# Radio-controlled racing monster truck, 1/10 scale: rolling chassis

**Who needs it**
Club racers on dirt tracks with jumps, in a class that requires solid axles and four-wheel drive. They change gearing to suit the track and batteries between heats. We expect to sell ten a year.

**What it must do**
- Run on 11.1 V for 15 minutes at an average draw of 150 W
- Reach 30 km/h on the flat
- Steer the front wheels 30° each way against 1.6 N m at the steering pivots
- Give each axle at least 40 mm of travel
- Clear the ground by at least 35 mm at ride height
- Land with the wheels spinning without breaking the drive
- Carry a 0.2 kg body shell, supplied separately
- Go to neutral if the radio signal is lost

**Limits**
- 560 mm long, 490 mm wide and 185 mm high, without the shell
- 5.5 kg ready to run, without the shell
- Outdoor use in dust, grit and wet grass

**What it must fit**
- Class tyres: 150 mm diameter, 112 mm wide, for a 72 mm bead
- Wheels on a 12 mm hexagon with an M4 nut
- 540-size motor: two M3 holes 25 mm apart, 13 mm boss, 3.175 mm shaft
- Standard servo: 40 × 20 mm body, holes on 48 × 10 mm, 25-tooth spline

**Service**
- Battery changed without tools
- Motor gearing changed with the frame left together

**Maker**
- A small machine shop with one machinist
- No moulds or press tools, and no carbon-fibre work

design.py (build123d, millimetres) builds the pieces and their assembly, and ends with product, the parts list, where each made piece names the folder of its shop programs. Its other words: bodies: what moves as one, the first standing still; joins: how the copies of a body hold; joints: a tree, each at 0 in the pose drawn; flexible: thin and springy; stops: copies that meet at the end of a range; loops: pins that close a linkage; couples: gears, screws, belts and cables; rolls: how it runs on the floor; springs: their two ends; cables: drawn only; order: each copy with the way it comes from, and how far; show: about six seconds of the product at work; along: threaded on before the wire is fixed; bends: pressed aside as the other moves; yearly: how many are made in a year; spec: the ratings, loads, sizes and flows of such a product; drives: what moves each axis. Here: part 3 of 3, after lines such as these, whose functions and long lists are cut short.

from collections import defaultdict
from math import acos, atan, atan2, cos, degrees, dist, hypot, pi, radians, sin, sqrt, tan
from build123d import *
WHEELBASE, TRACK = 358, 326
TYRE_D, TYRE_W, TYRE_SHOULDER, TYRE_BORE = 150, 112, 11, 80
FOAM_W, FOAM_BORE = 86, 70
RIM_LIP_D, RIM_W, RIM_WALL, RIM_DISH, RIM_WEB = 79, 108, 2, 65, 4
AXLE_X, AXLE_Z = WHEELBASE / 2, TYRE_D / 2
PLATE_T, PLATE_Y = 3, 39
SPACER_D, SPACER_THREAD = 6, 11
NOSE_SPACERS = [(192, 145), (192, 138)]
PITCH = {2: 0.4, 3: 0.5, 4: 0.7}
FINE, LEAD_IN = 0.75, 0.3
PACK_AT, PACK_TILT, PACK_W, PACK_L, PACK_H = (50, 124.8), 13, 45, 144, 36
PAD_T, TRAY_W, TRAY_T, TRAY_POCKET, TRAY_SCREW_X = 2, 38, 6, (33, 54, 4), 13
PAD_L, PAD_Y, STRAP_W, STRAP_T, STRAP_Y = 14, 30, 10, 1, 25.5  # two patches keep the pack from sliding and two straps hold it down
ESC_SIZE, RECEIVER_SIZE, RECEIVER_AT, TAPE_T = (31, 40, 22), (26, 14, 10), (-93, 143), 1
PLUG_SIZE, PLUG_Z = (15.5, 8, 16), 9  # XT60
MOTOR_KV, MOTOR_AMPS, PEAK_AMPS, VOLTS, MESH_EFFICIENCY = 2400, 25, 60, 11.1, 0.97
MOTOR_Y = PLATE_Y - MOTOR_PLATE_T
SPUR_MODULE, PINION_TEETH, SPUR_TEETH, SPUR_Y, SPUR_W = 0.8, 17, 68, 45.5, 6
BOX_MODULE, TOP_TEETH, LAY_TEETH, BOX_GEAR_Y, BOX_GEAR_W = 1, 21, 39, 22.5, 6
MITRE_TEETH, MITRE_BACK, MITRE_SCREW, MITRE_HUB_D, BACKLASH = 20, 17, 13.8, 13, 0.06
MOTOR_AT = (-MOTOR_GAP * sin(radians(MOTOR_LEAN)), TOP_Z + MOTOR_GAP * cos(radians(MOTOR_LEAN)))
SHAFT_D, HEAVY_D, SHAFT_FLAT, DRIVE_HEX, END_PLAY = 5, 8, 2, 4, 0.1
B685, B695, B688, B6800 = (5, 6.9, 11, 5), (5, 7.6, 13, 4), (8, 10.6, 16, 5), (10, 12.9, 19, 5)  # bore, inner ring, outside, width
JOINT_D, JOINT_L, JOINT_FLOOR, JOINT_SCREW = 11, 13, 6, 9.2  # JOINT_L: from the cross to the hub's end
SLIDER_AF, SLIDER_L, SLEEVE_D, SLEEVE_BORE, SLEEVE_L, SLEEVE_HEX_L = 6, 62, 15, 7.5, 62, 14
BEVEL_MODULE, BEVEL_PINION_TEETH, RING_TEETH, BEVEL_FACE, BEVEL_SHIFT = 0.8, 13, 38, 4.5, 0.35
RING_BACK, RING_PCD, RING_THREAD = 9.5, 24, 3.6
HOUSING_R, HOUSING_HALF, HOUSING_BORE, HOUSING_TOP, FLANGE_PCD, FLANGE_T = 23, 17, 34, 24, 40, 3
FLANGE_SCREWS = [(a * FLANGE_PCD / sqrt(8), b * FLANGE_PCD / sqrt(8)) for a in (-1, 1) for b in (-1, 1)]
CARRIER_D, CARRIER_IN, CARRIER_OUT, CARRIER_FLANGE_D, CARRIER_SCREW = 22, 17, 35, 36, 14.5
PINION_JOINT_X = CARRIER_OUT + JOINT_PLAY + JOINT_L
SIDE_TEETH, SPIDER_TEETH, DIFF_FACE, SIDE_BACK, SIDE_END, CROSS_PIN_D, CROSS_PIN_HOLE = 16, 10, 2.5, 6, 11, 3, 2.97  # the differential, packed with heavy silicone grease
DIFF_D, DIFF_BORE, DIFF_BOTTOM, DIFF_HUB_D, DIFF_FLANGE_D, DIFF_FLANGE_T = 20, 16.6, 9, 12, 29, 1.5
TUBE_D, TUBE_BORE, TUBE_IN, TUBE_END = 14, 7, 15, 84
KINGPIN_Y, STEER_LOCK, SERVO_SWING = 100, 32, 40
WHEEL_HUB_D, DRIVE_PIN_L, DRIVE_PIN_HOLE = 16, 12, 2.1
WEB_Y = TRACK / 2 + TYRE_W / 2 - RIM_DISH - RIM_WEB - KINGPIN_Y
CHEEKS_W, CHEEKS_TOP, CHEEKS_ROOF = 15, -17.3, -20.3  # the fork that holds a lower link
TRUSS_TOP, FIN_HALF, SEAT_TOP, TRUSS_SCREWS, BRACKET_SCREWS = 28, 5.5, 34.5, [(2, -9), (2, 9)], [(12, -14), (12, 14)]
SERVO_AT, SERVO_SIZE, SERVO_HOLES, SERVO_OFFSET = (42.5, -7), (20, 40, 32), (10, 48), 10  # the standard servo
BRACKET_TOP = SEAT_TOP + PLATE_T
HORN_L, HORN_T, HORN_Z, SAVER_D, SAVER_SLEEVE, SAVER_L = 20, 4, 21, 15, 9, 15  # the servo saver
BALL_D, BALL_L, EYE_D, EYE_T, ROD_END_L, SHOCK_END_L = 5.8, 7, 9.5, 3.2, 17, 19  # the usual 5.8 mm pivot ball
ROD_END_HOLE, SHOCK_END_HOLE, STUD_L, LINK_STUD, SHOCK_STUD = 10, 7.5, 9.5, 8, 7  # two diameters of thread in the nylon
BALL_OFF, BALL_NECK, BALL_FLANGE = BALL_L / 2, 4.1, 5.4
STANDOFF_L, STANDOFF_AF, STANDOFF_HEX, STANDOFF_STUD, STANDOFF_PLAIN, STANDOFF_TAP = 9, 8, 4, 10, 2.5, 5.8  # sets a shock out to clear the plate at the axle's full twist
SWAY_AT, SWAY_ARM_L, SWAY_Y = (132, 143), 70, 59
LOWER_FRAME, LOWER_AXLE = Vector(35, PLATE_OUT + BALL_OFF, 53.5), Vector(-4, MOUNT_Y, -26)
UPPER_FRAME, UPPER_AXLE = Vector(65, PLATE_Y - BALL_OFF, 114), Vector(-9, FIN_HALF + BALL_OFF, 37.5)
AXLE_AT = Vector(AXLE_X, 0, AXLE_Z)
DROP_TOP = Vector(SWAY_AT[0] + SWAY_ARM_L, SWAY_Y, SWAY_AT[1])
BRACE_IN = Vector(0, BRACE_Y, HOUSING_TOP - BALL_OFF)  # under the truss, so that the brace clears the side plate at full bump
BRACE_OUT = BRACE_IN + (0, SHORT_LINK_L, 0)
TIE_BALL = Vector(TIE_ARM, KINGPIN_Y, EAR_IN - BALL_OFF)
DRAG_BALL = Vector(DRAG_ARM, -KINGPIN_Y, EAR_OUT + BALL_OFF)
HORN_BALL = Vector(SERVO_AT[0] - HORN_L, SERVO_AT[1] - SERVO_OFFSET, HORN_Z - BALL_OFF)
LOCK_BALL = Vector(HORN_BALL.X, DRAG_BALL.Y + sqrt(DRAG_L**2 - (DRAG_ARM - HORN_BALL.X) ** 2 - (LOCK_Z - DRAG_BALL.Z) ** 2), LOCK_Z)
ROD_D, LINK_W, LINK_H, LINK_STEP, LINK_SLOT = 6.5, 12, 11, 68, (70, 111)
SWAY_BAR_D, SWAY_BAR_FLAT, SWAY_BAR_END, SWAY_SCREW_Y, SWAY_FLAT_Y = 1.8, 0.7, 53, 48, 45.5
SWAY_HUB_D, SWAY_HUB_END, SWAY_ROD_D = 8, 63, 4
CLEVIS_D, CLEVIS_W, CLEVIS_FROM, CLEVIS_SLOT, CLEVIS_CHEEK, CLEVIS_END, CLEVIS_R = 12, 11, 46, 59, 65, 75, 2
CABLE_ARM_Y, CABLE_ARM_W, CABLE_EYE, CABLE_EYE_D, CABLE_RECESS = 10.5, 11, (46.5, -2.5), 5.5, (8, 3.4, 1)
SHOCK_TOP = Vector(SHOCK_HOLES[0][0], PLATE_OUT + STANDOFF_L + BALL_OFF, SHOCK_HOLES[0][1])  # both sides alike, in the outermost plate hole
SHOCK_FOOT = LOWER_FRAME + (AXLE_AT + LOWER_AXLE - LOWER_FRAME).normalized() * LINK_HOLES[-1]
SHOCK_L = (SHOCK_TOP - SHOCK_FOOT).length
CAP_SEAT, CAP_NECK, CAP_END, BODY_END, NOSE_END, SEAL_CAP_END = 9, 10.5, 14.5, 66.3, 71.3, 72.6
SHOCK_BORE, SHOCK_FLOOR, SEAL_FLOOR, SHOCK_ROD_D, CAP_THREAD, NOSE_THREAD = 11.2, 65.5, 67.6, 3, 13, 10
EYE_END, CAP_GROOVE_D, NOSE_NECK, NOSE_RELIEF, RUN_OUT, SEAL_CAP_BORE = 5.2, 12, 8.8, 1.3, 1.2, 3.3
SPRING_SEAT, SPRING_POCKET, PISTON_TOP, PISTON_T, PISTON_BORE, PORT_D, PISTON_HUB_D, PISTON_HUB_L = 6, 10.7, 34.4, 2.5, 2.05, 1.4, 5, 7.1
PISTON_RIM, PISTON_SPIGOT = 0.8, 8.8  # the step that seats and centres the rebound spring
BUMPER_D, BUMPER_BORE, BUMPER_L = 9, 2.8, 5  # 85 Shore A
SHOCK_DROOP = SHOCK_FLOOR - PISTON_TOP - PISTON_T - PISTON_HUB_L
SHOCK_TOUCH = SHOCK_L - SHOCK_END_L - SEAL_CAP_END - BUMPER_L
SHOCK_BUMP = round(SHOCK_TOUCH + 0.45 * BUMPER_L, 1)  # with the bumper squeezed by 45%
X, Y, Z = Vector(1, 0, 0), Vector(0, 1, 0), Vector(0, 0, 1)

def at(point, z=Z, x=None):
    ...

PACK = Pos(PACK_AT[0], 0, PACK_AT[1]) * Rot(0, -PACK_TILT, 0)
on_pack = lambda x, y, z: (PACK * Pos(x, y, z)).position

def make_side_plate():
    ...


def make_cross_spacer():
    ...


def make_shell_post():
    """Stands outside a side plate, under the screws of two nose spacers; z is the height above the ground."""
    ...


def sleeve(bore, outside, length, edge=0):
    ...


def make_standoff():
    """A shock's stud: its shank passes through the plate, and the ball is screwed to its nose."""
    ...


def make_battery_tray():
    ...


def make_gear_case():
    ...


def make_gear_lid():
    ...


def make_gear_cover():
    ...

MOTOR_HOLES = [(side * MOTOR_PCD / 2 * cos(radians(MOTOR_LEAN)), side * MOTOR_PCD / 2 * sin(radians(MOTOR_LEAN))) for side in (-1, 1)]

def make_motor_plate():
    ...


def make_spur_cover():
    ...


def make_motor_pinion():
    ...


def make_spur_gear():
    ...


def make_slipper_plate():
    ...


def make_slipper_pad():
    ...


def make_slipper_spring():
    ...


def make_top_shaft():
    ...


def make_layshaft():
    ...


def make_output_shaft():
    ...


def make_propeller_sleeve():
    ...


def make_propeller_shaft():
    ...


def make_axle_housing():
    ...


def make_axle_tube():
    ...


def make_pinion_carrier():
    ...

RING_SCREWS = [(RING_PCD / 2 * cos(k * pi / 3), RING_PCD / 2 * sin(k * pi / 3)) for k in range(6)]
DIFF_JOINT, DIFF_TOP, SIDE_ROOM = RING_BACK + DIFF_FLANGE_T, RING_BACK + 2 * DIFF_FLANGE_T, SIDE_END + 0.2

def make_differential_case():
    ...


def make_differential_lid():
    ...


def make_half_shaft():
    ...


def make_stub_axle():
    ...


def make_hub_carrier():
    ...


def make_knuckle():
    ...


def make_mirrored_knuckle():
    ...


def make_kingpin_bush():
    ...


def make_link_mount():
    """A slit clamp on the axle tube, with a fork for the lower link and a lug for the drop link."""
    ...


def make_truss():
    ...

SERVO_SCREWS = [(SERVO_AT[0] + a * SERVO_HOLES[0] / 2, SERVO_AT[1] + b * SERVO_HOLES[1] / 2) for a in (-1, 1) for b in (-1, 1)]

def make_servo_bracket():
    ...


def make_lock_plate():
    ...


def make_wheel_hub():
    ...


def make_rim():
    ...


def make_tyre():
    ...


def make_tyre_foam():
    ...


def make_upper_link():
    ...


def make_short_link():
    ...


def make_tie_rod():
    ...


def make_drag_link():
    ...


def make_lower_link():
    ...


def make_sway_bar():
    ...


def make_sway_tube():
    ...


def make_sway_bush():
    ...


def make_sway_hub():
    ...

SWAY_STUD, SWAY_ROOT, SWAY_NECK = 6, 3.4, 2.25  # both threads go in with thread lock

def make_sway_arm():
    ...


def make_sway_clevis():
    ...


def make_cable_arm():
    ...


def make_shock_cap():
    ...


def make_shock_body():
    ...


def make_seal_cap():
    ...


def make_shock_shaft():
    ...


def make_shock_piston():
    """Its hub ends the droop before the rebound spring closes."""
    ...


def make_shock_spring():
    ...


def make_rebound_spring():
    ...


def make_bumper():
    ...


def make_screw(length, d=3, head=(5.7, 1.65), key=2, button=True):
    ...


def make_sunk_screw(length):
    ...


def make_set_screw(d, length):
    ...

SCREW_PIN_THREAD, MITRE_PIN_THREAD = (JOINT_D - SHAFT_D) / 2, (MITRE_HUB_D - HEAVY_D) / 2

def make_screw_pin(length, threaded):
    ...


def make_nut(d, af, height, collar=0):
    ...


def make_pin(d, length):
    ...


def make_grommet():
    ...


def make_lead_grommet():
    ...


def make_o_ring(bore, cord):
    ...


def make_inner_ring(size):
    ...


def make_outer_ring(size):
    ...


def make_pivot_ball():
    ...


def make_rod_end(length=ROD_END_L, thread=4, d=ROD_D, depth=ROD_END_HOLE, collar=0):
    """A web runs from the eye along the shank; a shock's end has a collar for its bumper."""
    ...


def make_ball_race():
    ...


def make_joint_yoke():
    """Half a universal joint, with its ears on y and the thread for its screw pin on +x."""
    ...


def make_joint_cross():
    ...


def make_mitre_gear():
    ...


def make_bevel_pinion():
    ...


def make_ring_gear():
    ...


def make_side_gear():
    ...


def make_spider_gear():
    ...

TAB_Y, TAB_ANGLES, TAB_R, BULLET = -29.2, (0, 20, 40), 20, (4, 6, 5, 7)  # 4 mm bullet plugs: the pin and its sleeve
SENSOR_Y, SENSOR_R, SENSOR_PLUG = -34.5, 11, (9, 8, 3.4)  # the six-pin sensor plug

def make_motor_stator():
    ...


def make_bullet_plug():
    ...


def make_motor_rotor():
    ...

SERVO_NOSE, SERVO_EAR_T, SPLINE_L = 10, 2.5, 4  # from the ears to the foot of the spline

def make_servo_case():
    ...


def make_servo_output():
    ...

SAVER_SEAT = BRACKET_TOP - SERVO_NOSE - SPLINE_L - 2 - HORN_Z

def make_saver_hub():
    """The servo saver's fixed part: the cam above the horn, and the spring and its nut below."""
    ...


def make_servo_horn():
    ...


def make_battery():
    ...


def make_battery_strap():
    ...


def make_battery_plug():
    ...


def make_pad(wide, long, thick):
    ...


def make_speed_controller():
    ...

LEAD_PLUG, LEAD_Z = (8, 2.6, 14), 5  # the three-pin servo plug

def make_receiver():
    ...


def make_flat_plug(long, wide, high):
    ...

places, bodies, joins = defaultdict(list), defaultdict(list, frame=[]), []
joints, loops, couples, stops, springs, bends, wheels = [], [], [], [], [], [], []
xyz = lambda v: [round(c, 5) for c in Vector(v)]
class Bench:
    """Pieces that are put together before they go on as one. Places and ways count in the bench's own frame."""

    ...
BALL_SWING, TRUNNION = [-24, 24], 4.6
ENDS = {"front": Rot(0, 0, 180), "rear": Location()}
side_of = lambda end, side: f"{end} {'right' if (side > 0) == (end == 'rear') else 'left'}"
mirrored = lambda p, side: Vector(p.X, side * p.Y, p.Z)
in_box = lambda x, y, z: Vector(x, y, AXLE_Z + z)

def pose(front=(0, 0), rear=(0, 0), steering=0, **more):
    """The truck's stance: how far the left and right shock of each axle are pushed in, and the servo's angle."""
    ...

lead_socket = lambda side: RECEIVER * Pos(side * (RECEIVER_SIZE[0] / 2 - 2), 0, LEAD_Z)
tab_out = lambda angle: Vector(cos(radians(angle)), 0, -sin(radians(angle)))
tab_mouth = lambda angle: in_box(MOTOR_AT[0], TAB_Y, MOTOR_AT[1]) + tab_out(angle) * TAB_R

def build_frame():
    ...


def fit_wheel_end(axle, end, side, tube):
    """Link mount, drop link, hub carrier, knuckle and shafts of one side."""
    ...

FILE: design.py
def fit_steering(axle, end, knuckles):
    """Tie rod, bracket and drag link; a servo works them in front, a plate locks them at the rear."""
    steers = end == "front"
    tie, drag, horn = ("tie rod", "drag link", "servo horn") if steers else (axle.body,) * 3
    tie_ends = [(mirrored(TIE_BALL, side), Z, knuckles[side]) for side in (-1, 1)]
    drag_ends = [(HORN_BALL if steers else LOCK_BALL, Z, horn), (DRAG_BALL, Z, knuckles[-1])]
    axle.link("Tie rod", f"{end} tie rod", tie, tie_ends, -Z, 15)
    for centre, _, body in tie_ends:
        axle.screw(12, centre - Z * BALL_OFF, -Z, body)
    deck = Bench(f"{end} bracket", axle.body, axle.frame)
    deck.put("Servo bracket" if steers else "Lock plate", Pos(0, 0, SEAT_TOP))
    shaft = Vector(HORN_BALL.X + HORN_L, HORN_BALL.Y, BRACKET_TOP - SERVO_NOSE)
    if steers:
        deck.unit([("Servo case", Pos(*SERVO_AT, BRACKET_TOP), None), ("Servo output", Pos(shaft), horn)], Z, 20)
        for x, y in SERVO_SCREWS:
            deck.bolt(10, (x, y, BRACKET_TOP + SERVO_EAR_T), Z, PLATE_T + SERVO_EAR_T)
        saver = Pos(shaft.X, shaft.Y, HORN_Z)
        deck.unit([("Saver hub", saver, horn), ("Servo horn", saver, horn)], -Z, 8)  # turn as one, though a knock of 2 N m at the servo makes the cam give
        deck.screw(6, (shaft.X, shaft.Y, HORN_Z + SAVER_SEAT), -Z, horn)
    deck.link("Drag link", f"{end} drag link", drag, drag_ends, -Z, 10)
    if steers:
        deck.screw(12, HORN_BALL - Z * BALL_OFF, -Z, horn)
        axle.joint("hinge", axle.body, horn, shaft, Z, "steering", range=[-SERVO_SWING, SERVO_SWING])
        axle.strut(drag, drag_ends, lean=[-48, 48])
        axle.strut(tie, tie_ends, tilt=[-33, 33])
    else:
        deck.bolt(16, LOCK_BALL + Z * (BALL_OFF + PLATE_T), Z, BALL_L + PLATE_T)
    axle.take(deck, Z, 22)
    for x, y in BRACKET_SCREWS:
        axle.put("Sunk screw with thread lock", Pos(x, y, BRACKET_TOP), Z, 12)
    axle.screw(12, DRAG_BALL + Z * BALL_OFF, Z, knuckles[-1])


def build_differential(axle, end):
    """The case with its ring gear, two side gears, and two spiders on a cross pin."""
    core, upright = Bench(f"{end} differential", f"{end} differential", axle.frame), at((0, 0, 0), Y, X)
    shafts, spiders = {side: f"{side_of(end, side)} half shaft" for side in (-1, 1)}, {f"{end} upper spider": Z, f"{end} lower spider": -Z}
    case = core.put("Differential case", upright)
    ring = core.put("Ring gear", upright, -Y, 32)
    first = core.put("Side gear", at((0, 0, 0), -Y, X), Y, 25, shafts[-1])
    for body, out in spiders.items():
        spider = core.put("Spider gear", at((0, 0, 0), out, Y), Y, 18, body)
        core.joint("hinge", core.body, body, out * SIDE_BACK, out)
        couples.append({"follows": body, "drive": shafts[-1], "ratio": SIDE_TEETH / SPIDER_TEETH, "between": [spider, first]})
    joins.append([core.put("Cross pin", Pos(0, 0, -DIFF_D / 2), Z, 26), case, "press"])
    second = core.put("Side gear", upright, Y, 12, shafts[1])
    couples.append({"follows": shafts[1], "drive": body, "ratio": -SPIDER_TEETH / SIDE_TEETH, "between": [second, spider]})
    core.put("Differential lid", upright, Y, 8)
    for x, y in RING_SCREWS:
        core.put("Ring gear screw with thread lock", upright * Pos(x, y, DIFF_TOP), Y, 14)
    for side, body in shafts.items():
        core.bearing(6800, at(Y * side * TUBE_IN, Y * side), Y * side, core.body, axle.body)
        core.joint("hinge", core.body, body, Y * side * SIDE_END, Y)
    core.joint("hinge", axle.body, core.body, Y * TUBE_IN, Y)
    return core, ring


def fit_truss(axle, end):
    top = Bench(f"{end} truss", axle.body, axle.frame)
    top.put("Truss")
    for side in (-1, 1):
        top.link("Short link", f"{side_of(end, side)} brace", axle.body, [(mirrored(p, side), Z, axle.body) for p in (BRACE_IN, BRACE_OUT)], -Z, 10)
        top.screw(12, mirrored(BRACE_IN, side) - Z * BALL_OFF, -Z)
    axle.take(top, Z, 10)
    for x, y in TRUSS_SCREWS:
        axle.screw(10, (x, y, TRUSS_TOP), Z)
    for side in (-1, 1):
        axle.screw(12, mirrored(BRACE_OUT, side) + Z * BALL_OFF, Z)


def build_axle(end):
    axle, pinion, tubes = Bench(f"{end} axle", f"{end} axle", ENDS[end] * Pos(AXLE_AT)), f"{end} pinion", {}
    axle.put("Axle housing")
    core, ring = build_differential(axle, end)
    for side in (-1, 1):
        if side > 0:
            axle.take(core, Y, 40)
        tubes[side] = axle.put("Axle tube", at((0, 0, 0), Y * side, X), Y * side, 10)
        for x, z in FLANGE_SCREWS:
            axle.screw(10, (x, side * (HOUSING_HALF + FLANGE_T), z), Y * side)
    nose, centre = Bench(f"{end} pinion carrier", axle.body, axle.frame), -X * PINION_JOINT_X
    nose.put("Pinion carrier", at((0, 0, 0), -X, Z))
    nose.bearing(6800, at(-X * CARRIER_IN, -X), X, pinion)
    nose.bearing(695, at(-X * CARRIER_OUT, X), -X, pinion)
    gear = nose.put("Bevel pinion", at((0, 0, 0), -X, Y), X, 30, pinion)
    axle.take(nose, -X, 20)
    for side in (-1, 1):
        axle.screw(10, (-HOUSING_R - FLANGE_T, 0, side * CARRIER_SCREW), -X)
    half = Bench(f"{end} propeller shaft", f"{end} propeller shaft", axle.frame)
    half.universal(centre, -X, Y, pinion, f"{end} outer cross", None)
    half.put("Propeller shaft", at(centre, -X, Z), -X, 10)
    half.screw_pin(centre - X * JOINT_SCREW, Z)
    axle.take(half, -X, 10)
    axle.screw_pin(centre + X * JOINT_SCREW, Y, pinion)
    ends = {side: fit_wheel_end(axle, end, side, tube) for side, tube in tubes.items()}
    fit_truss(axle, end)
    fit_steering(axle, end, {side: pair[0] for side, pair in ends.items()})
    axle.joint("hinge", axle.body, pinion, -X * CARRIER_OUT, X)
    axle.joint("slide", f"{end} propeller sleeve", half.body, centre - X * (SLIDER_L - 20), X, range=[-4, 6])
    axle.joint("hinge", pinion, f"{end} outer cross", centre, Z, range=[-25, 25])
    for side in (-1, 1):
        axle.loop(f"{end} outer cross", half.body, centre + Y * side * TRUNNION, Y)
    couples.append({"follows": core.body, "drive": pinion, "ratio": BEVEL_PINION_TEETH / RING_TEETH, "between": [ring, gear]})
    return axle, {side: pair[1] for side, pair in ends.items()}


def fit_shock(corner, name, side, link):
    top, foot, out = mirrored(SHOCK_TOP, side), mirrored(SHOCK_FOOT, side), Y * side
    down, along = (foot - top).normalized(), (foot - mirrored(LOWER_FRAME, side)).normalized()
    lateral = along.cross(out).cross(along).normalized()
    line = at(top, down, Y.cross(down))
    shock, rod_body = Bench(f"{name} shock", f"{name} shock", corner.frame), f"{name} shock shaft"
    put = lambda piece, depth, way, travel, body=None: shock.put(piece, line * Pos(0, 0, depth), way, travel, body)
    body = put("Shock body", 0, None, 0)
    rebound = put("Rebound spring", PISTON_TOP + PISTON_RIM, -down, 58)
    plunger = Bench(rod_body, rod_body, corner.frame * line)
    shaft = plunger.put("Shock shaft")
    piston = plunger.put("Shock piston", Pos(0, 0, PISTON_TOP), -Z, 8)
    plunger.put("Piston nut with thread lock", at((0, 0, PISTON_TOP), -Z), -Z, 5)
    shock.take(plunger, -down, 95)
    for depth in (SEAL_FLOOR + 0.95, NOSE_END - 0.95):
        put("Shaft seal", depth, down, 35)
    seal_cap = put("Seal cap", 0, down, 36)
    bumper = put("Bumper", SHOCK_L - SHOCK_END_L - BUMPER_L, down, 14, rod_body)
    shock.unit([("Shock end", at(foot, down.cross(Y).cross(down), -down), rod_body), ("Shock end ball", at(foot, lateral), link)], down, 8)
    spring = put("Shock spring", SPRING_SEAT, -down, 30)
    lid = Bench(f"{name} shock cap", shock.body, corner.frame)
    cap = lid.put("Shock cap", line)
    race, _ = lid.unit([("Ball race", line * Rot(90, 0, 0), None), ("Race ball", at(top, Y), "frame")], down.cross(Y).cross(down), 8)
    joins.extend([[race, cap, "press"], [bumper, shaft, "press"]])  # the bumper is a rubber sleeve stretched onto the shaft
    lid.put("Cap seal", line * Pos(0, 0, (CAP_SEAT + CAP_NECK) / 2), down, 8)
    shock.take(lid, -down, 10)
    root = top - out * (BALL_OFF + STANDOFF_L)
    corner.put("Standoff", at(root, out, down), out, STANDOFF_STUD + 1)
    corner.put("Washer M4", at(root - out * PLATE_T, -out), -out, 8)
    corner.put("Locknut M4", at(root - out * (PLATE_T + 0.8), -out), -out, 8)
    corner.take(shock, Z, 12)
    corner.swing(foot, Y, -12)
    corner.screw(12, top + out * BALL_OFF, out)
    corner.bolt(16, foot + lateral * LINK_W / 2, lateral, LINK_W, link)
    corner.joint("ball", "frame", shock.body, top, down, range=BALL_SWING)
    corner.joint("slide", shock.body, rod_body, top + down * SHOCK_FLOOR, -down, range=[-SHOCK_DROOP, SHOCK_BUMP], lifted=True)
    corner.loop(rod_body, link, foot, down, type="ball")
    stops.extend([{"joint": rod_body, "at": -SHOCK_DROOP, "between": [piston, body]}, {"joint": rod_body, "at": round(SHOCK_TOUCH, 2), "between": [bumper, seal_cap]}])
    bends.append([bumper, seal_cap])
    for copy, fixed, moving in ((spring, SPRING_SEAT, PISTON_TOP), (rebound, SHOCK_FLOOR, PISTON_TOP + PISTON_RIM)):
        springs.append({"copy": copy, "from": [shock.body, corner.point(top + down * fixed)], "to": [rod_body, corner.point(top + down * moving)]})


def fit_sway_bar(corner, end):
    centre, arms = Vector(SWAY_AT[0], 0, SWAY_AT[1]), {side: f"{side_of(end, side)} sway arm" for side in (-1, 1)}
    bar = corner.put("Sway bar", at(centre, Y, X), Y, 100, arms[-1])
    for side, body in arms.items():
        out, arm = Y * side, Bench(body, body, corner.frame)
        hub = arm.put("Sway hub", at(centre, out, X))
        lever = arm.put("Sway arm", at(centre + out * SWAY_Y, X), X, 8)
        clevis = arm.put("Sway clevis", at(centre + out * SWAY_Y, X, Z), X, 8)
        joins.extend([lever, end_piece, "glue"] for end_piece in (hub, clevis))  # thread lock
        corner.take(arm, out, 25)
        corner.swing(centre, Y, -15)
        corner.set_screw(3, centre + out * SWAY_SCREW_Y + X * SWAY_BAR_FLAT, X, body)
        corner.bolt(16, mirrored(DROP_TOP + Y * CLEVIS_W / 2, side), out, CLEVIS_W, body)
    corner.joint("hinge", "frame", arms[-1], centre - Y * PLATE_Y, Y, range=[-18, 30])
    corner.joint("hinge", arms[-1], arms[1], centre + Y * PLATE_Y, Y, f"{end} sway bar twist", range=[-40, 40], flexes=bar)  # the whole bar twists


def fit_end(truck, end):
    """Hangs one axle on its links, shocks and sway bar, and puts its wheels on."""
    corner = Bench(end, "frame", ENDS[end])
    axle, wheel_bodies = build_axle(end)
    link_ends = lambda side, a, b: [(mirrored(a, side), Y, "frame"), (AXLE_AT + mirrored(b, side), Y, axle.body)]
    for side in (-1, 1):
        name, out, balls = f"{side_of(end, side)} upper link", Y * side, link_ends(side, UPPER_FRAME, UPPER_AXLE)
        corner.link("Upper link", name, name, balls, -Z, 70)
        corner.bolt(16, balls[0][0] + out * (BALL_OFF + PLATE_T), out, BALL_L + PLATE_T)
        corner.strut(name, balls)
    corner.take(axle, X, 120)
    corner.bolt(30, AXLE_AT + UPPER_AXLE + Y * BALL_OFF, Y, 2 * (BALL_L + FIN_HALF), axle.body)
    corner.put("Cross spacer", at((LOWER_FRAME.X, 0, LOWER_FRAME.Z), Y), -Z, 10)
    for side in (-1, 1):
        name, out, balls = f"{side_of(end, side)} lower link", Y * side, link_ends(side, LOWER_FRAME, LOWER_AXLE)
        corner.link("Lower link", name, name, balls, -Z, 15)
        corner.screw(20, balls[0][0] + out * BALL_OFF, out)
        corner.bolt(20, balls[1][0] + out * CHEEKS_W / 2, out, CHEEKS_W, axle.body)
        corner.strut(name, balls)
    closed = loops.pop()
    joints.append({"name": axle.body, "type": "ball", "on": closed["between"][0], "moves": axle.body, "at": closed["at"], "axis": corner.way(X), "range": BALL_SWING})
    for side in (-1, 1):
        fit_shock(corner, side_of(end, side), side, f"{side_of(end, side)} lower link")
    fit_sway_bar(corner, end)
    for side, body in wheel_bodies.items():
        out, wheel = Y * side, Bench(f"{side_of(end, side)} wheel", body, corner.frame)
        middle = at(AXLE_AT + out * TRACK / 2, out, Z)
        tyre = wheel.put("Tyre", middle)
        wheel.put("Tyre foam", middle * Pos(0, 0, -FOAM_W / 2), out, 110)  # folded to pass the bead, which is then stretched over the rim
        joins.append([tyre, wheel.put("Rim", middle, out, 115), "glue"])
        corner.take(wheel, out, 70)
        seat = AXLE_AT + out * (KINGPIN_Y + WEB_Y + RIM_WEB)
        corner.put("Washer M4", at(seat, out), out, 65, body)
        corner.put("Locknut M4", at(seat + out * 0.8, out), out, 65, body)
        wheels.append([body if end == "front" else "rear differential", tyre])
    truck.steps += corner.steps


truck = build_frame()
for end in ENDS:
    fit_end(truck, end)
pack_up = on_pack(0, 0, 1) - on_pack(0, 0, 0)
for side in (-1, 1):
    joins.append([truck.put("Lead plug", lead_socket(side), X * side, 12), "Receiver-1", "press"])  # plugged in by hand
pads = [truck.put("Battery pad", PACK * Pos(0, side * PAD_Y, -PAD_T), pack_up, 45) for side in (-1, 1)]
battery = truck.put("Battery", PACK, pack_up, 45)
joins += [[pad, other, "glue"] for pad in pads for other in ("Battery tray-1", battery)]  # a pad's two halves pull apart
for side in (-1, 1):
    joins.append([truck.put("Battery strap", PACK * Pos(0, side * STRAP_Y, 0)), battery, "tie"])
    truck.steps[-1]["in_place"] = "threaded"
joins.append([truck.put("Battery plug", PACK * at((0, PACK_L / 2, PLUG_Z), Y, X), Y, 12), battery, "press"])  # plugged in by hand


def cable(d, colour, *stations):
    """Stations are (point, direction) on the frame, or (point, direction, body)."""
    return {"d": d, "finish": f"{colour} rubber", "through": [[body[0] if body else "frame", xyz(point), xyz(Vector(way).normalized())] for point, way, *body in stations]}


def servo_lead(*stations):
    """Three cores side by side: ground, supply and signal."""
    beside = lambda way: Vector(way).cross(Y if abs(Vector(way).normalized().Z) > 0.7 else Vector(way).cross(Z)).normalized()
    return [cable(1, colour, *((Vector(point) + beside(way) * 1.05 * k, way, *body) for point, way, *body in stations)) for k, colour in ((-1, "brown"), (0, "red"), (1, "orange"))]


def phase_wire(k):
    angle, start = TAB_ANGLES[k], on_pack(-9, -ESC_SIZE[1] / 2, -11 - 4 * k)
    return cable(3, "black", (start, -Y), ((start.X - 10, TAB_Y, start.Z - 2), -X), (tab_mouth(angle) + tab_out(angle) * BULLET[3], -tab_out(angle)))


def battery_lead(x, colour):
    plug_end, low = (PACK_L + PLUG_SIZE[2]) / 2, -21
    return cable(4, colour, (on_pack(x, plug_end, PLUG_Z), Y), (on_pack(x, plug_end + 15, (PLUG_Z + low) / 2), -pack_up), (on_pack(x, plug_end, low), -Y), (on_pack(x, ESC_SIZE[1] / 2, low), -Y))


lead_end = lambda side: (lead_socket(side) * Pos(side * LEAD_PLUG[2] / 2, 0, 0)).position
cable_eye = lambda y: Vector(-SWAY_AT[0] - CABLE_EYE[0], y - CABLE_ARM_Y, SWAY_AT[1] + CABLE_EYE[1])
servo_inlet = Vector(-AXLE_X - SERVO_AT[0], SERVO_SIZE[1] / 2 - SERVO_AT[1], AXLE_Z + BRACKET_TOP + SERVO_SIZE[2] - 5)
over_spacers = Vector(-NOSE_SPACERS[0][0], 11, NOSE_SPACERS[0][1] + SPACER_D / 2 + 2)  # keeps the servo lead above the bracket at full bump
sensor_socket = in_box(MOTOR_AT[0], SENSOR_Y, MOTOR_AT[1] - SENSOR_R - SENSOR_PLUG[1] / 2)
cables = [
    battery_lead(-3.6, "red"),
    battery_lead(3.6, "black"),
    *(phase_wire(k) for k in range(3)),
    cable(2, "black", (on_pack(0, -ESC_SIZE[1] / 2, -15), -Y), ((42, -34, 107), -X), ((-5, SENSOR_Y, 111), -X), (sensor_socket, Z)),
    *servo_lead((on_pack(6, -ESC_SIZE[1] / 2, -20), -Y), ((46, -37, 102), -X), ((-25, -37, 104), -X), ((-45, -37, 125), Z), ((-60, -35, 143), -X), (lead_end(1), -X)),
    *servo_lead((lead_end(-1), -X), ((-128, -24, 133), (-1, 0.3, -0.2)), ((-168, -25, 139), -X), (cable_eye(-CABLE_ARM_W / 2), Y), (cable_eye(CABLE_ARM_W / 2), Y),
                (over_spacers, (-1, 0.6, 0)), ((-203, 25, 140), (-0.2, 1, -0.6)), ((-214, 49, 130), (-1, 0.2, 0.3), "front axle"), (servo_inlet, -Y, "front axle")),
]


def copies(name, piece):
    return [place * piece for place in places[name]]


if __name__ == "__main__":
    assembly = Compound(children=[
        *copies("Side plate", make_side_plate()),  # Side plate
        *copies("Cross spacer", make_cross_spacer()),  # Cross spacer
        *copies("Shell post", make_shell_post()),  # Shell post
        *copies("Battery tray", make_battery_tray()),  # Battery tray
        *copies("Gear case", make_gear_case()),  # Gear case
        *copies("Gear lid", make_gear_lid()),  # Gear lid
        *copies("Gear cover", make_gear_cover()),  # Gear cover
        *copies("Motor plate", make_motor_plate()),  # Motor plate
        *copies("Spur cover", make_spur_cover()),  # Spur cover
        *copies("Motor pinion", make_motor_pinion()),  # Motor pinion
        *copies("Spur gear", make_spur_gear()),  # Spur gear
        *copies("Slipper plate", make_slipper_plate()),  # Slipper plate
        *copies("Slipper pad", make_slipper_pad()),  # Slipper pad
        *copies("Slipper spring", make_slipper_spring()),  # Slipper spring
        *copies("Top shaft", make_top_shaft()),  # Top shaft
        *copies("Layshaft", make_layshaft()),  # Layshaft
        *copies("Output shaft", make_output_shaft()),  # Output shaft
        *copies("Propeller sleeve", make_propeller_sleeve()),  # Propeller sleeve
        *copies("Propeller shaft", make_propeller_shaft()),  # Propeller shaft
        *copies("Axle housing", make_axle_housing()),  # Axle housing
        *copies("Axle tube", make_axle_tube()),  # Axle tube
        *copies("Pinion carrier", make_pinion_carrier()),  # Pinion carrier
        *copies("Differential case", make_differential_case()),  # Differential case
        *copies("Differential lid", make_differential_lid()),  # Differential lid
        *copies("Half shaft", make_half_shaft()),  # Half shaft
        *copies("Stub axle", make_stub_axle()),  # Stub axle
        *copies("Hub carrier", make_hub_carrier()),  # Hub carrier

        *copies("Knuckle", make_knuckle()),  # Knuckle
        *copies("Mirrored knuckle", make_mirrored_knuckle()),  # Mirrored knuckle
        *copies("Kingpin bush", make_kingpin_bush()),  # Kingpin bush
        *copies("Link mount", make_link_mount()),  # Link mount
        *copies("Truss", make_truss()),  # Truss
        *copies("Servo bracket", make_servo_bracket()),  # Servo bracket
        *copies("Lock plate", make_lock_plate()),  # Lock plate
        *copies("Wheel hub", make_wheel_hub()),  # Wheel hub
        *copies("Rim", make_rim()),  # Rim
        *copies("Tyre", make_tyre()),  # Tyre
        *copies("Tyre foam", make_tyre_foam()),  # Tyre foam
        *copies("Lower link", make_lower_link()),  # Lower link
        *copies("Upper link", make_upper_link()),  # Upper link
        *copies("Short link", make_short_link()),  # Short link
        *copies("Tie rod", make_tie_rod()),  # Tie rod
        *copies("Drag link", make_drag_link()),  # Drag link
        *copies("Sway bar", make_sway_bar()),  # Sway bar
        *copies("Sway tube", make_sway_tube()),  # Sway tube
        *copies("Sway bush", make_sway_bush()),  # Sway bush
        *copies("Sway hub", make_sway_hub()),  # Sway hub
        *copies("Sway arm", make_sway_arm()),  # Sway arm
        *copies("Sway clevis", make_sway_clevis()),  # Sway clevis
        *copies("Cable arm", make_cable_arm()),  # Cable arm
        *copies("Standoff", make_standoff()),  # Standoff
        *copies("Shock cap", make_shock_cap()),  # Shock cap
        *copies("Shock body", make_shock_body()),  # Shock body
        *copies("Seal cap", make_seal_cap()),  # Seal cap
        *copies("Shock shaft", make_shock_shaft()),  # Shock shaft
        *copies("Shock piston", make_shock_piston()),  # Shock piston
        *copies("Shock spring", make_shock_spring()),  # Shock spring
        *copies("Rebound spring", make_rebound_spring()),  # Rebound spring
        *copies("Bumper", make_bumper()),  # Bumper
        *copies("Motor stator", make_motor_stator()),  # Motor stator
        *copies("Motor rotor", make_motor_rotor()),  # Motor rotor
        *copies("Servo case", make_servo_case()),  # Servo case
        *copies("Servo output", make_servo_output()),  # Servo output
        *copies("Saver hub", make_saver_hub()),  # Saver hub
        *copies("Servo horn", make_servo_horn()),  # Servo horn
        *copies("Battery", make_battery()),  # Battery
        *copies("Battery plug", make_battery_plug()),  # Battery plug
        *copies("Battery pad", make_pad(TRAY_W - 2, PAD_L, PAD_T)),  # Battery pad
        *copies("Battery strap", make_battery_strap()),  # Battery strap
        *copies("Speed controller", make_speed_controller()),  # Speed controller
        *copies("Controller tape", make_pad(*ESC_SIZE[:2], TAPE_T)),  # Controller tape
        *copies("Receiver", make_receiver()),  # Receiver
        *copies("Receiver tape", make_pad(*RECEIVER_SIZE[:2], TAPE_T)),  # Receiver tape
        *copies("Grommet", make_grommet()),  # Grommet
        *copies("Lead grommet", make_lead_grommet()),  # Lead grommet
        *copies("Lead plug", make_flat_plug(LEAD_PLUG[2], *LEAD_PLUG[:2])),  # Lead plug
        *copies("Sensor plug", make_flat_plug(*SENSOR_PLUG)),  # Sensor plug
        *copies("Bullet plug", make_bullet_plug()),  # Bullet plug
        *copies("Mitre gear", make_mitre_gear()),  # Mitre gear
        *copies("Bevel pinion", make_bevel_pinion()),  # Bevel pinion
        *copies("Ring gear", make_ring_gear()),  # Ring gear
        *copies("Side gear", make_side_gear()),  # Side gear
        *copies("Spider gear", make_spider_gear()),  # Spider gear
        *copies("Joint yoke", make_joint_yoke()),  # Joint yoke
        *copies("Joint cross", make_joint_cross()),  # Joint cross
        *copies("Rod end", make_rod_end()),  # Rod end
        *copies("Rod end ball", make_pivot_ball()),  # Rod end ball
        *copies("Shock end", make_rod_end(SHOCK_END_L, 3, 5.5, SHOCK_END_HOLE, BUMPER_D)),  # Shock end
        *copies("Shock end ball", make_pivot_ball()),  # Shock end ball
        *copies("Ball race", make_ball_race()),  # Ball race
        *copies("Race ball", make_pivot_ball()),  # Race ball
        *copies("Bearing 685 inner ring", make_inner_ring(B685)),  # Bearing 685 inner ring
        *copies("Bearing 685 outer ring", make_outer_ring(B685)),  # Bearing 685 outer ring
        *copies("Bearing 688 inner ring", make_inner_ring(B688)),  # Bearing 688 inner ring
        *copies("Bearing 688 outer ring", make_outer_ring(B688)),  # Bearing 688 outer ring
        *copies("Bearing 695 inner ring", make_inner_ring(B695)),  # Bearing 695 inner ring
        *copies("Bearing 695 outer ring", make_outer_ring(B695)),  # Bearing 695 outer ring
        *copies("Bearing 6800 inner ring", make_inner_ring(B6800)),  # Bearing 6800 inner ring
        *copies("Bearing 6800 outer ring", make_outer_ring(B6800)),  # Bearing 6800 outer ring
        *copies("Shaft seal", make_o_ring(3, 1.5)),  # Shaft seal
        *copies("Cap seal", make_o_ring(CAP_GROOVE_D, 1)),  # Cap seal
        *copies("Dowel", make_pin(3, 8)),  # Dowel
        *copies("Drive pin", make_pin(2, DRIVE_PIN_L)),  # Drive pin
        *copies("Cross pin", make_pin(CROSS_PIN_D, DIFF_D)),  # Cross pin
        *copies("Screw pin with thread lock", make_screw_pin(JOINT_D, SCREW_PIN_THREAD)),  # Screw pin with thread lock
        *copies("Mitre pin with thread lock", make_screw_pin(MITRE_HUB_D, MITRE_PIN_THREAD)),  # Mitre pin with thread lock
        *copies("Screw M3x5 with thread lock", make_screw(5)),  # Screw M3x5 with thread lock
        *copies("Screw M3x6 with thread lock", make_screw(6)),  # Screw M3x6 with thread lock
        *copies("Screw M3x8 with thread lock", make_screw(8)),  # Screw M3x8 with thread lock
        *copies("Screw M3x10 with thread lock", make_screw(10)),  # Screw M3x10 with thread lock
        *copies("Screw M3x12 with thread lock", make_screw(12)),  # Screw M3x12 with thread lock
        *copies("Screw M3x16 with thread lock", make_screw(16)),  # Screw M3x16 with thread lock
        *copies("Screw M3x20 with thread lock", make_screw(20)),  # Screw M3x20 with thread lock
        *copies("Screw M3x35 with thread lock", make_screw(35)),  # Screw M3x35 with thread lock
        *copies("Bolt M3x10", make_screw(10)),  # Bolt M3x10
        *copies("Bolt M3x16", make_screw(16)),  # Bolt M3x16
        *copies("Bolt M3x20", make_screw(20)),  # Bolt M3x20
        *copies("Bolt M3x30", make_screw(30)),  # Bolt M3x30
        *copies("Sunk screw with thread lock", make_sunk_screw(10)),  # Sunk screw with thread lock
        *copies("Ring gear screw with thread lock", make_screw(6, 2, (3.8, 2), 1.5, False)),  # Ring gear screw with thread lock
        *copies("Set screw M3x3 with thread lock", make_set_screw(3, 3)),  # Set screw M3x3 with thread lock
        *copies("Set screw M3x4 with thread lock", make_set_screw(3, 4)),  # Set screw M3x4 with thread lock
        *copies("Grease plug with thread lock", make_set_screw(4, 4)),  # Grease plug with thread lock
        *copies("Link stud with thread lock", make_set_screw(4, 2 * LINK_STUD)),  # Link stud with thread lock
        *copies("Locknut M3", make_nut(3, 5.5, 2.4, 4)),  # Locknut M3
        *copies("Locknut M4", make_nut(4, 7, 3.2, 5)),  # Locknut M4
        *copies("Piston nut with thread lock", make_nut(2, 4, 1.6)),  # Piston nut with thread lock
        *copies("Washer M4", sleeve(4.3, 9, 0.8)),  # Washer M4
    ])


def made(folder, material, finish, *threads, **more):
    return {"folder": folder, "material": material, "finish": finish, **({"threads": list(threads)} if threads else {}), **more}


def bought(name, finish, material, grams, *threads):
    return {"bought": name, "finish": finish, "material": material, "grams": grams, **({"threads": list(threads)} if threads else {})}


def thread(male, d, start, end, pitch=None):
    ends = [[0, 0, p] if isinstance(p, (int, float)) else list(p) for p in (start, end)]
    return {"male": male, "d": d, "pitch": pitch or PITCH[d], "from": ends[0], "to": ends[1]}


ALU, STEEL, GEAR_STEEL, ACETAL = "aluminium 6061-T6", "alloy steel 42CrMo4", "case-hardening steel 16MnCr5", "acetal (POM)"
CARBON = "phenolic laminate"
BLUE, NAVY, GREY, BLACK, DARK = "#1560b8 anodised", "#1420b0 anodised", "#b4b9cc anodised", "#26262a anodised", "#1c1c1e plastic"
ROD_END, SHOCK_END, RACE = "rod end M4 with 5.8 mm pivot ball", "shock rod end M3 with collar and 5.8 mm pivot ball", "spherical plain bearing 3 x 8"
UNIVERSAL, BEVEL_SET, SAVER = "universal joint 5 mm bore, 11 x 26", "hardened bevel gear, module 0.8", "sprung servo saver 25T with a 20 mm arm, gives at 2 N m"
MOTOR, SERVO = f"brushless motor 3668, {MOTOR_KV} kV, {VOLTS} V {PEAK_AMPS} A, with Hall encoder", "steering servo 40 x 20, 2.5 N m at 7.4 V, with potentiometer"
GEARING = SPUR_TEETH / PINION_TEETH * LAY_TEETH / TOP_TEETH
output_torque = lambda amps: round(amps * 30 / (pi * MOTOR_KV) * GEARING * MESH_EFFICIENCY**3, 2)

product = {
    "name": "RC racing monster truck chassis",
    "yearly": 10,
    "pieces": {
        "Side plate": made("side_plate", CARBON, "#38373a plastic"),
        "Cross spacer": made("cross_spacer", ALU, BLUE),
        "Shell post": made("shell_post", ALU, BLACK),
        "Battery tray": made("battery_tray", ALU, BLACK),
        "Gear case": made("gear_case", ALU, BLACK),
        "Gear lid": made("gear_lid", ALU, BLACK),
        "Gear cover": made("gear_cover", ALU, BLACK),
        "Motor plate": made("motor_plate", ALU, GREY),
        "Spur cover": made("spur_cover", "PA12", DARK),
        "Motor pinion": made("motor_pinion", STEEL, "blackened steel"),
        "Spur gear": made("spur_gear", ACETAL, DARK),
        "Slipper plate": made("slipper_plate", "aluminium 7075-T6", "aluminium"),
        "Slipper pad": made("slipper_pad", "phenolic laminate", "#a5532e plastic"),
        "Slipper spring": made("slipper_spring", "spring steel", "steel"),
        "Top shaft": made("top_shaft", GEAR_STEEL, "steel"),
        "Layshaft": made("layshaft", GEAR_STEEL, "steel"),
        "Output shaft": made("output_shaft", STEEL, "blackened steel"),
        "Propeller sleeve": made("propeller_sleeve", "aluminium 7075-T6", BLACK),
        "Propeller shaft": made("propeller_shaft", "steel C45", "blackened steel"),
        "Axle housing": made("axle_housing", ALU, BLACK),
        "Axle tube": made("axle_tube", ALU, BLACK),
        "Pinion carrier": made("pinion_carrier", ALU, BLACK),
        "Differential case": made("differential_case", STEEL, "blackened steel"),
        "Differential lid": made("differential_lid", STEEL, "blackened steel"),
        "Half shaft": made("half_shaft", STEEL, "blackened steel"),
        "Stub axle": made("stub_axle", STEEL, "blackened steel"),
        "Hub carrier": made("hub_carrier", ALU, BLACK),
        "Knuckle": made("knuckle", ALU, BLACK),
        "Mirrored knuckle": made("mirrored_knuckle", ALU, BLACK),
        "Kingpin bush": made("kingpin_bush", "brass C360", "brass"),
        "Link mount": made("link_mount", ALU, NAVY),
        "Truss": made("truss", ALU, NAVY),
        "Servo bracket": made("servo_bracket", CARBON, "#38373a plastic"),
        "Lock plate": made("lock_plate", CARBON, "#38373a plastic"),
        "Wheel hub": made("wheel_hub", ALU, GREY),
        "Rim": made("rim", "PA12", "#b4b9cc plastic"),
        "Tyre foam": made("tyre_foam", "foam", "#e4e0d4 plastic"),
        "Lower link": made("lower_link", ALU, BLUE),
        "Upper link": made("upper_link", ALU, BLUE),
        "Short link": made("short_link", ALU, BLUE),
        "Tie rod": made("tie_rod", ALU, NAVY),
        "Drag link": made("drag_link", ALU, BLUE),
        "Sway bar": made("sway_bar", "spring steel", "blackened steel", flexible=True),
        "Sway tube": made("sway_tube", ALU, GREY),
        "Sway bush": made("sway_bush", ACETAL, "#b4b9cc plastic"),
        "Sway hub": made("sway_hub", ALU, GREY, thread(False, SWAY_ROD_D, (SWAY_HUB_D / 2, 0, SWAY_Y), (-SWAY_HUB_D / 2, 0, SWAY_Y))),
        "Sway arm": made("sway_arm", STEEL, "zinc steel", thread(True, SWAY_ROD_D, -SWAY_ROOT, SWAY_HUB_D / 2 + 1), thread(True, 3, CLEVIS_FROM + SWAY_STUD, CLEVIS_FROM + 1)),
        "Sway clevis": made("sway_clevis", ALU, GREY, thread(False, 3, CLEVIS_FROM, CLEVIS_FROM + SWAY_STUD + 1)),
        "Cable arm": made("cable_arm", ALU, GREY),
        "Standoff": made("standoff", STEEL, "blackened steel", thread(True, 4, -STANDOFF_STUD, -STANDOFF_PLAIN), thread(False, 3, STANDOFF_L, STANDOFF_L - STANDOFF_TAP)),
        "Shock cap": made("shock_cap", ALU, GREY, thread(True, CAP_THREAD, CAP_END, CAP_NECK, FINE)),
        "Shock body": made("shock_body", ALU, GREY, thread(False, CAP_THREAD, CAP_NECK, CAP_END + RUN_OUT, FINE), thread(True, NOSE_THREAD, NOSE_END - NOSE_RELIEF, BODY_END + NOSE_RELIEF, FINE)),
        "Seal cap": made("seal_cap", ALU, GREY, thread(False, NOSE_THREAD, BODY_END, NOSE_END - RUN_OUT, FINE)),
        "Shock shaft": made("shock_shaft", "stainless steel 303", "stainless steel"),
        "Shock piston": made("shock_piston", ACETAL, "white plastic"),
        "Shock spring": made("shock_spring", "spring steel", "steel"),
        "Rebound spring": made("rebound_spring", "spring steel", "steel"),
        "Bumper": made("bumper", "rubber NBR", "black rubber"),
        "Tyre": bought("monster truck tyre 150 x 112 for a 72 mm bead", "#aeb3c7 plastic", "rubber NR", 185),
        "Motor stator": bought(MOTOR, GREY, "aluminium", 215, *(thread(False, 3, (x, -y, MOTOR_Y), (x, -y, MOTOR_Y - 6)) for x, y in MOTOR_HOLES)),
        "Motor rotor": bought(MOTOR, "steel", "steel", 75),
        "Servo case": bought(SERVO, "#2c2c2a plastic", "PA6-GF30", 55),
        "Servo output": bought(SERVO, "steel", "steel", 5, thread(False, 3, -SPLINE_L, 6 - SPLINE_L)),
        "Saver hub": bought(SAVER, BLACK, "aluminium", 7),
        "Servo horn": bought(SAVER, BLACK, "aluminium", 3, thread(False, 3, (-HORN_L, 0, 0), (-HORN_L, 0, HORN_T))),
        "Battery": bought("LiPo battery pack 11.1 V 5 Ah, hard case, XT60 socket, with 60 A fuse, protection board and thermistor", "#b4b9cc plastic", "ABS", 410),
        "Battery plug": bought("XT60 plug 60 A", "yellow plastic", "PA6", 4),
        "Battery pad": bought("self-adhesive mushroom-head fastener pad, reclosable, 20 N/cm2", DARK, "PA6", 0.6),
        "Battery strap": {**bought("hook-and-loop strap 10 x 250", "#b4b9cc plastic", "PA6", 1.5), "flexible": True},
        "Speed controller": bought("brushless speed controller 11.1 V 80 A, potted, with switch, heat sink and 7.4 V 5 A regulator", DARK, "aluminium", 60),
        "Controller tape": bought("double-sided foam tape", DARK, "foam", 0.4),
        "Receiver": bought("2.4 GHz receiver 7.4 V with failsafe", DARK, "ABS", 5),
        "Receiver tape": bought("double-sided foam tape, small", DARK, "foam", 0.1),
        "Grommet": bought("rubber sleeve grommet for a 5.5 mm hole", "black rubber", "rubber EPDM", 0.2),
        "Lead grommet": bought("oval rubber grommet 20 x 10 for a 3 mm panel", "black rubber", "rubber EPDM", 0.5),
        "Lead plug": bought("three-pin servo plug", DARK, "PA6", 0.5),
        "Sensor plug": bought("six-pin keyed sensor plug", DARK, "PA6", 0.3),
        "Bullet plug": bought("insulated 4 mm bullet plug 80 A", DARK, "brass", 1.2),
        "Mitre gear": bought("hardened mitre gear, module 1, 20 teeth", "steel", "steel", 9, thread(False, 3, (MITRE_HUB_D / 2, 0, MITRE_SCREW), (HEAVY_D / 2, 0, MITRE_SCREW))),
        "Bevel pinion": bought(BEVEL_SET + ", 13 teeth, on its shaft", "steel", "steel", 10),
        "Ring gear": bought(BEVEL_SET + ", 38 teeth", "steel", "steel", 12, *(thread(False, 2, (x, y, RING_BACK), (x, y, RING_BACK - RING_THREAD)) for x, y in RING_SCREWS)),
        "Side gear": bought(BEVEL_SET + ", 16 teeth, with a 4 mm hexagon socket", "steel", "steel", 3.2),
        "Spider gear": bought(BEVEL_SET + ", 10 teeth", "steel", "steel", 0.9),
        "Joint yoke": bought(UNIVERSAL, "blackened steel", "steel", 5, thread(False, 3, (JOINT_D / 2, 0, JOINT_SCREW), (SHAFT_D / 2, 0, JOINT_SCREW))),
        "Joint cross": bought(UNIVERSAL, "steel", "steel", 1.2),
        "Rod end": bought(ROD_END, DARK, "PA6-GF30", 0.6, thread(False, 4, (ROD_END_L, 0, 0), (ROD_END_L - ROD_END_HOLE, 0, 0))),
        "Rod end ball": bought(ROD_END, "steel", "steel", 0.6),
        "Shock end": bought(SHOCK_END, DARK, "PA6-GF30", 0.7, thread(False, 3, (SHOCK_END_L, 0, 0), (SHOCK_END_L - SHOCK_END_HOLE, 0, 0))),
        "Shock end ball": bought(SHOCK_END, "steel", "steel", 0.6),
        "Ball race": bought(RACE, "steel", "steel", 0.6),
        "Race ball": bought(RACE, "steel", "steel", 0.6),
        "Shaft seal": {"bought": "ORING 3x1.5", "material": "silicone"},
        "Cap seal": {"bought": "ORING 12x1"},
        "Dowel": {"bought": "ISO2338 3x8"},
        "Drive pin": bought("hardened dowel pin 2 x 12, ISO 8734", "steel", "steel", 0.3),
        "Cross pin": bought("hardened dowel pin 3 x 20, ISO 8734", "steel", "steel", 1.1),
        "Screw pin with thread lock": bought("hardened screw pin M3 x 2.5 x 11", "blackened steel", "steel", 0.45, thread(True, 3, 0, -SCREW_PIN_THREAD)),
        "Mitre pin with thread lock": bought("hardened screw pin M3 x 2.5 x 13", "blackened steel", "steel", 0.5, thread(True, 3, 0, -MITRE_PIN_THREAD)),
        "Sunk screw with thread lock": {"bought": "ISO10642 M3x10", "finish": "blackened steel"},
        "Ring gear screw with thread lock": {"bought": "ISO4762 M2x6"},
        "Set screw M3x3 with thread lock": {"bought": "ISO4026 M3x3"},
        "Set screw M3x4 with thread lock": {"bought": "ISO4026 M3x4"},
        "Grease plug with thread lock": {"bought": "ISO4026 M4x4"},
        "Link stud with thread lock": {"bought": "ISO4026 M4x16"},
        "Locknut M3": {"bought": "ISO10511 M3"},
        "Locknut M4": {"bought": "ISO10511 M4"},
        "Piston nut with thread lock": {"bought": "ISO4032 M2"},
        "Washer M4": {"bought": "ISO7089 M4"},
        **{name: {"bought": "ISO7380 " + name.split()[1], "finish": "blackened steel"} for name in places if name.startswith(("Screw M", "Bolt"))},
        **{name: {"bought": f"BEARING {name.split()[1]} 2RS", "finish": "steel", "material": "steel"} for name in places if name.startswith("Bearing")},
    },
    "bodies": dict(bodies),
    "joins": joins,
    "joints": joints,
    "loops": loops,
    "couples": couples,
    "stops": stops,
    "springs": springs,
    "bends": bends,
    "drives": [  # the motor's torque is given at the gearbox's output, ahead of the axles' 38 : 13
        {"joint": "output", "by": ["Motor stator-1", "Motor rotor-1"], "rated": output_torque(MOTOR_AMPS), "peak": output_torque(PEAK_AMPS), "speed": round(MOTOR_KV * VOLTS * 6 / GEARING, -2)},
        {"joint": "steering", "by": ["Servo case-1", "Servo output-1"], "rated": 0.8, "peak": 2.5, "speed": 400},
    ],
    "rolls": {"along": [-1, 0, 0], "wheels": wheels, "driven_by": "rear differential"},
    # 11.1 V: battery, fused at 60 A, by the XT60 plug and two 12 AWG leads through a grommet to the speed controller; pulling the plug cuts all drives.
    # Motor: three 14 AWG phase wires with bullet plugs from the controller, 60 A peak, which also brakes it; a plugged six-core lead brings back its Hall sensors.
    # 7.4 V: the controller's regulator, 5 A, by its three-core throttle lead to the receiver; loss of signal sets neutral.
    # Steering servo: 7.4 V, 3 A stalled, with its signal by a three-core lead from the receiver, looped for the axle's travel.
    "cables": cables,
    "order": truck.steps,
    "show": [
        {"move": pose(steering=SERVO_SWING, output=-180), "seconds": 1.2},
        {"move": pose(steering=-SERVO_SWING, output=-360), "seconds": 1.4},
        {"move": pose((14, 14), (-21, -21), output=-540), "seconds": 1.1},
        {"move": pose((-21, -21), (14, 14), output=-720), "seconds": 1.3},
        {"move": pose((-21, 12), (12, -21), output=-900), "seconds": 1.3},
        {"move": pose(output=-990), "seconds": 0.9},
    ],
    "spec": {
        "grams": 4500,
        "size": [WHEELBASE + TYRE_D, TRACK + TYRE_W, None], "volts": VOLTS, "watts": 150, "run_hours": 0.25, "use": "outdoor",
        "loads": [{"joint": "output", "newton_metres": 2.2}],  # where the slipper lets go
        "work": [{"drive": "steering", "by": "motor", "out": "front right knuckle", "travel": 60, "newtons": 1600, "rated": 2500}],
    },
}
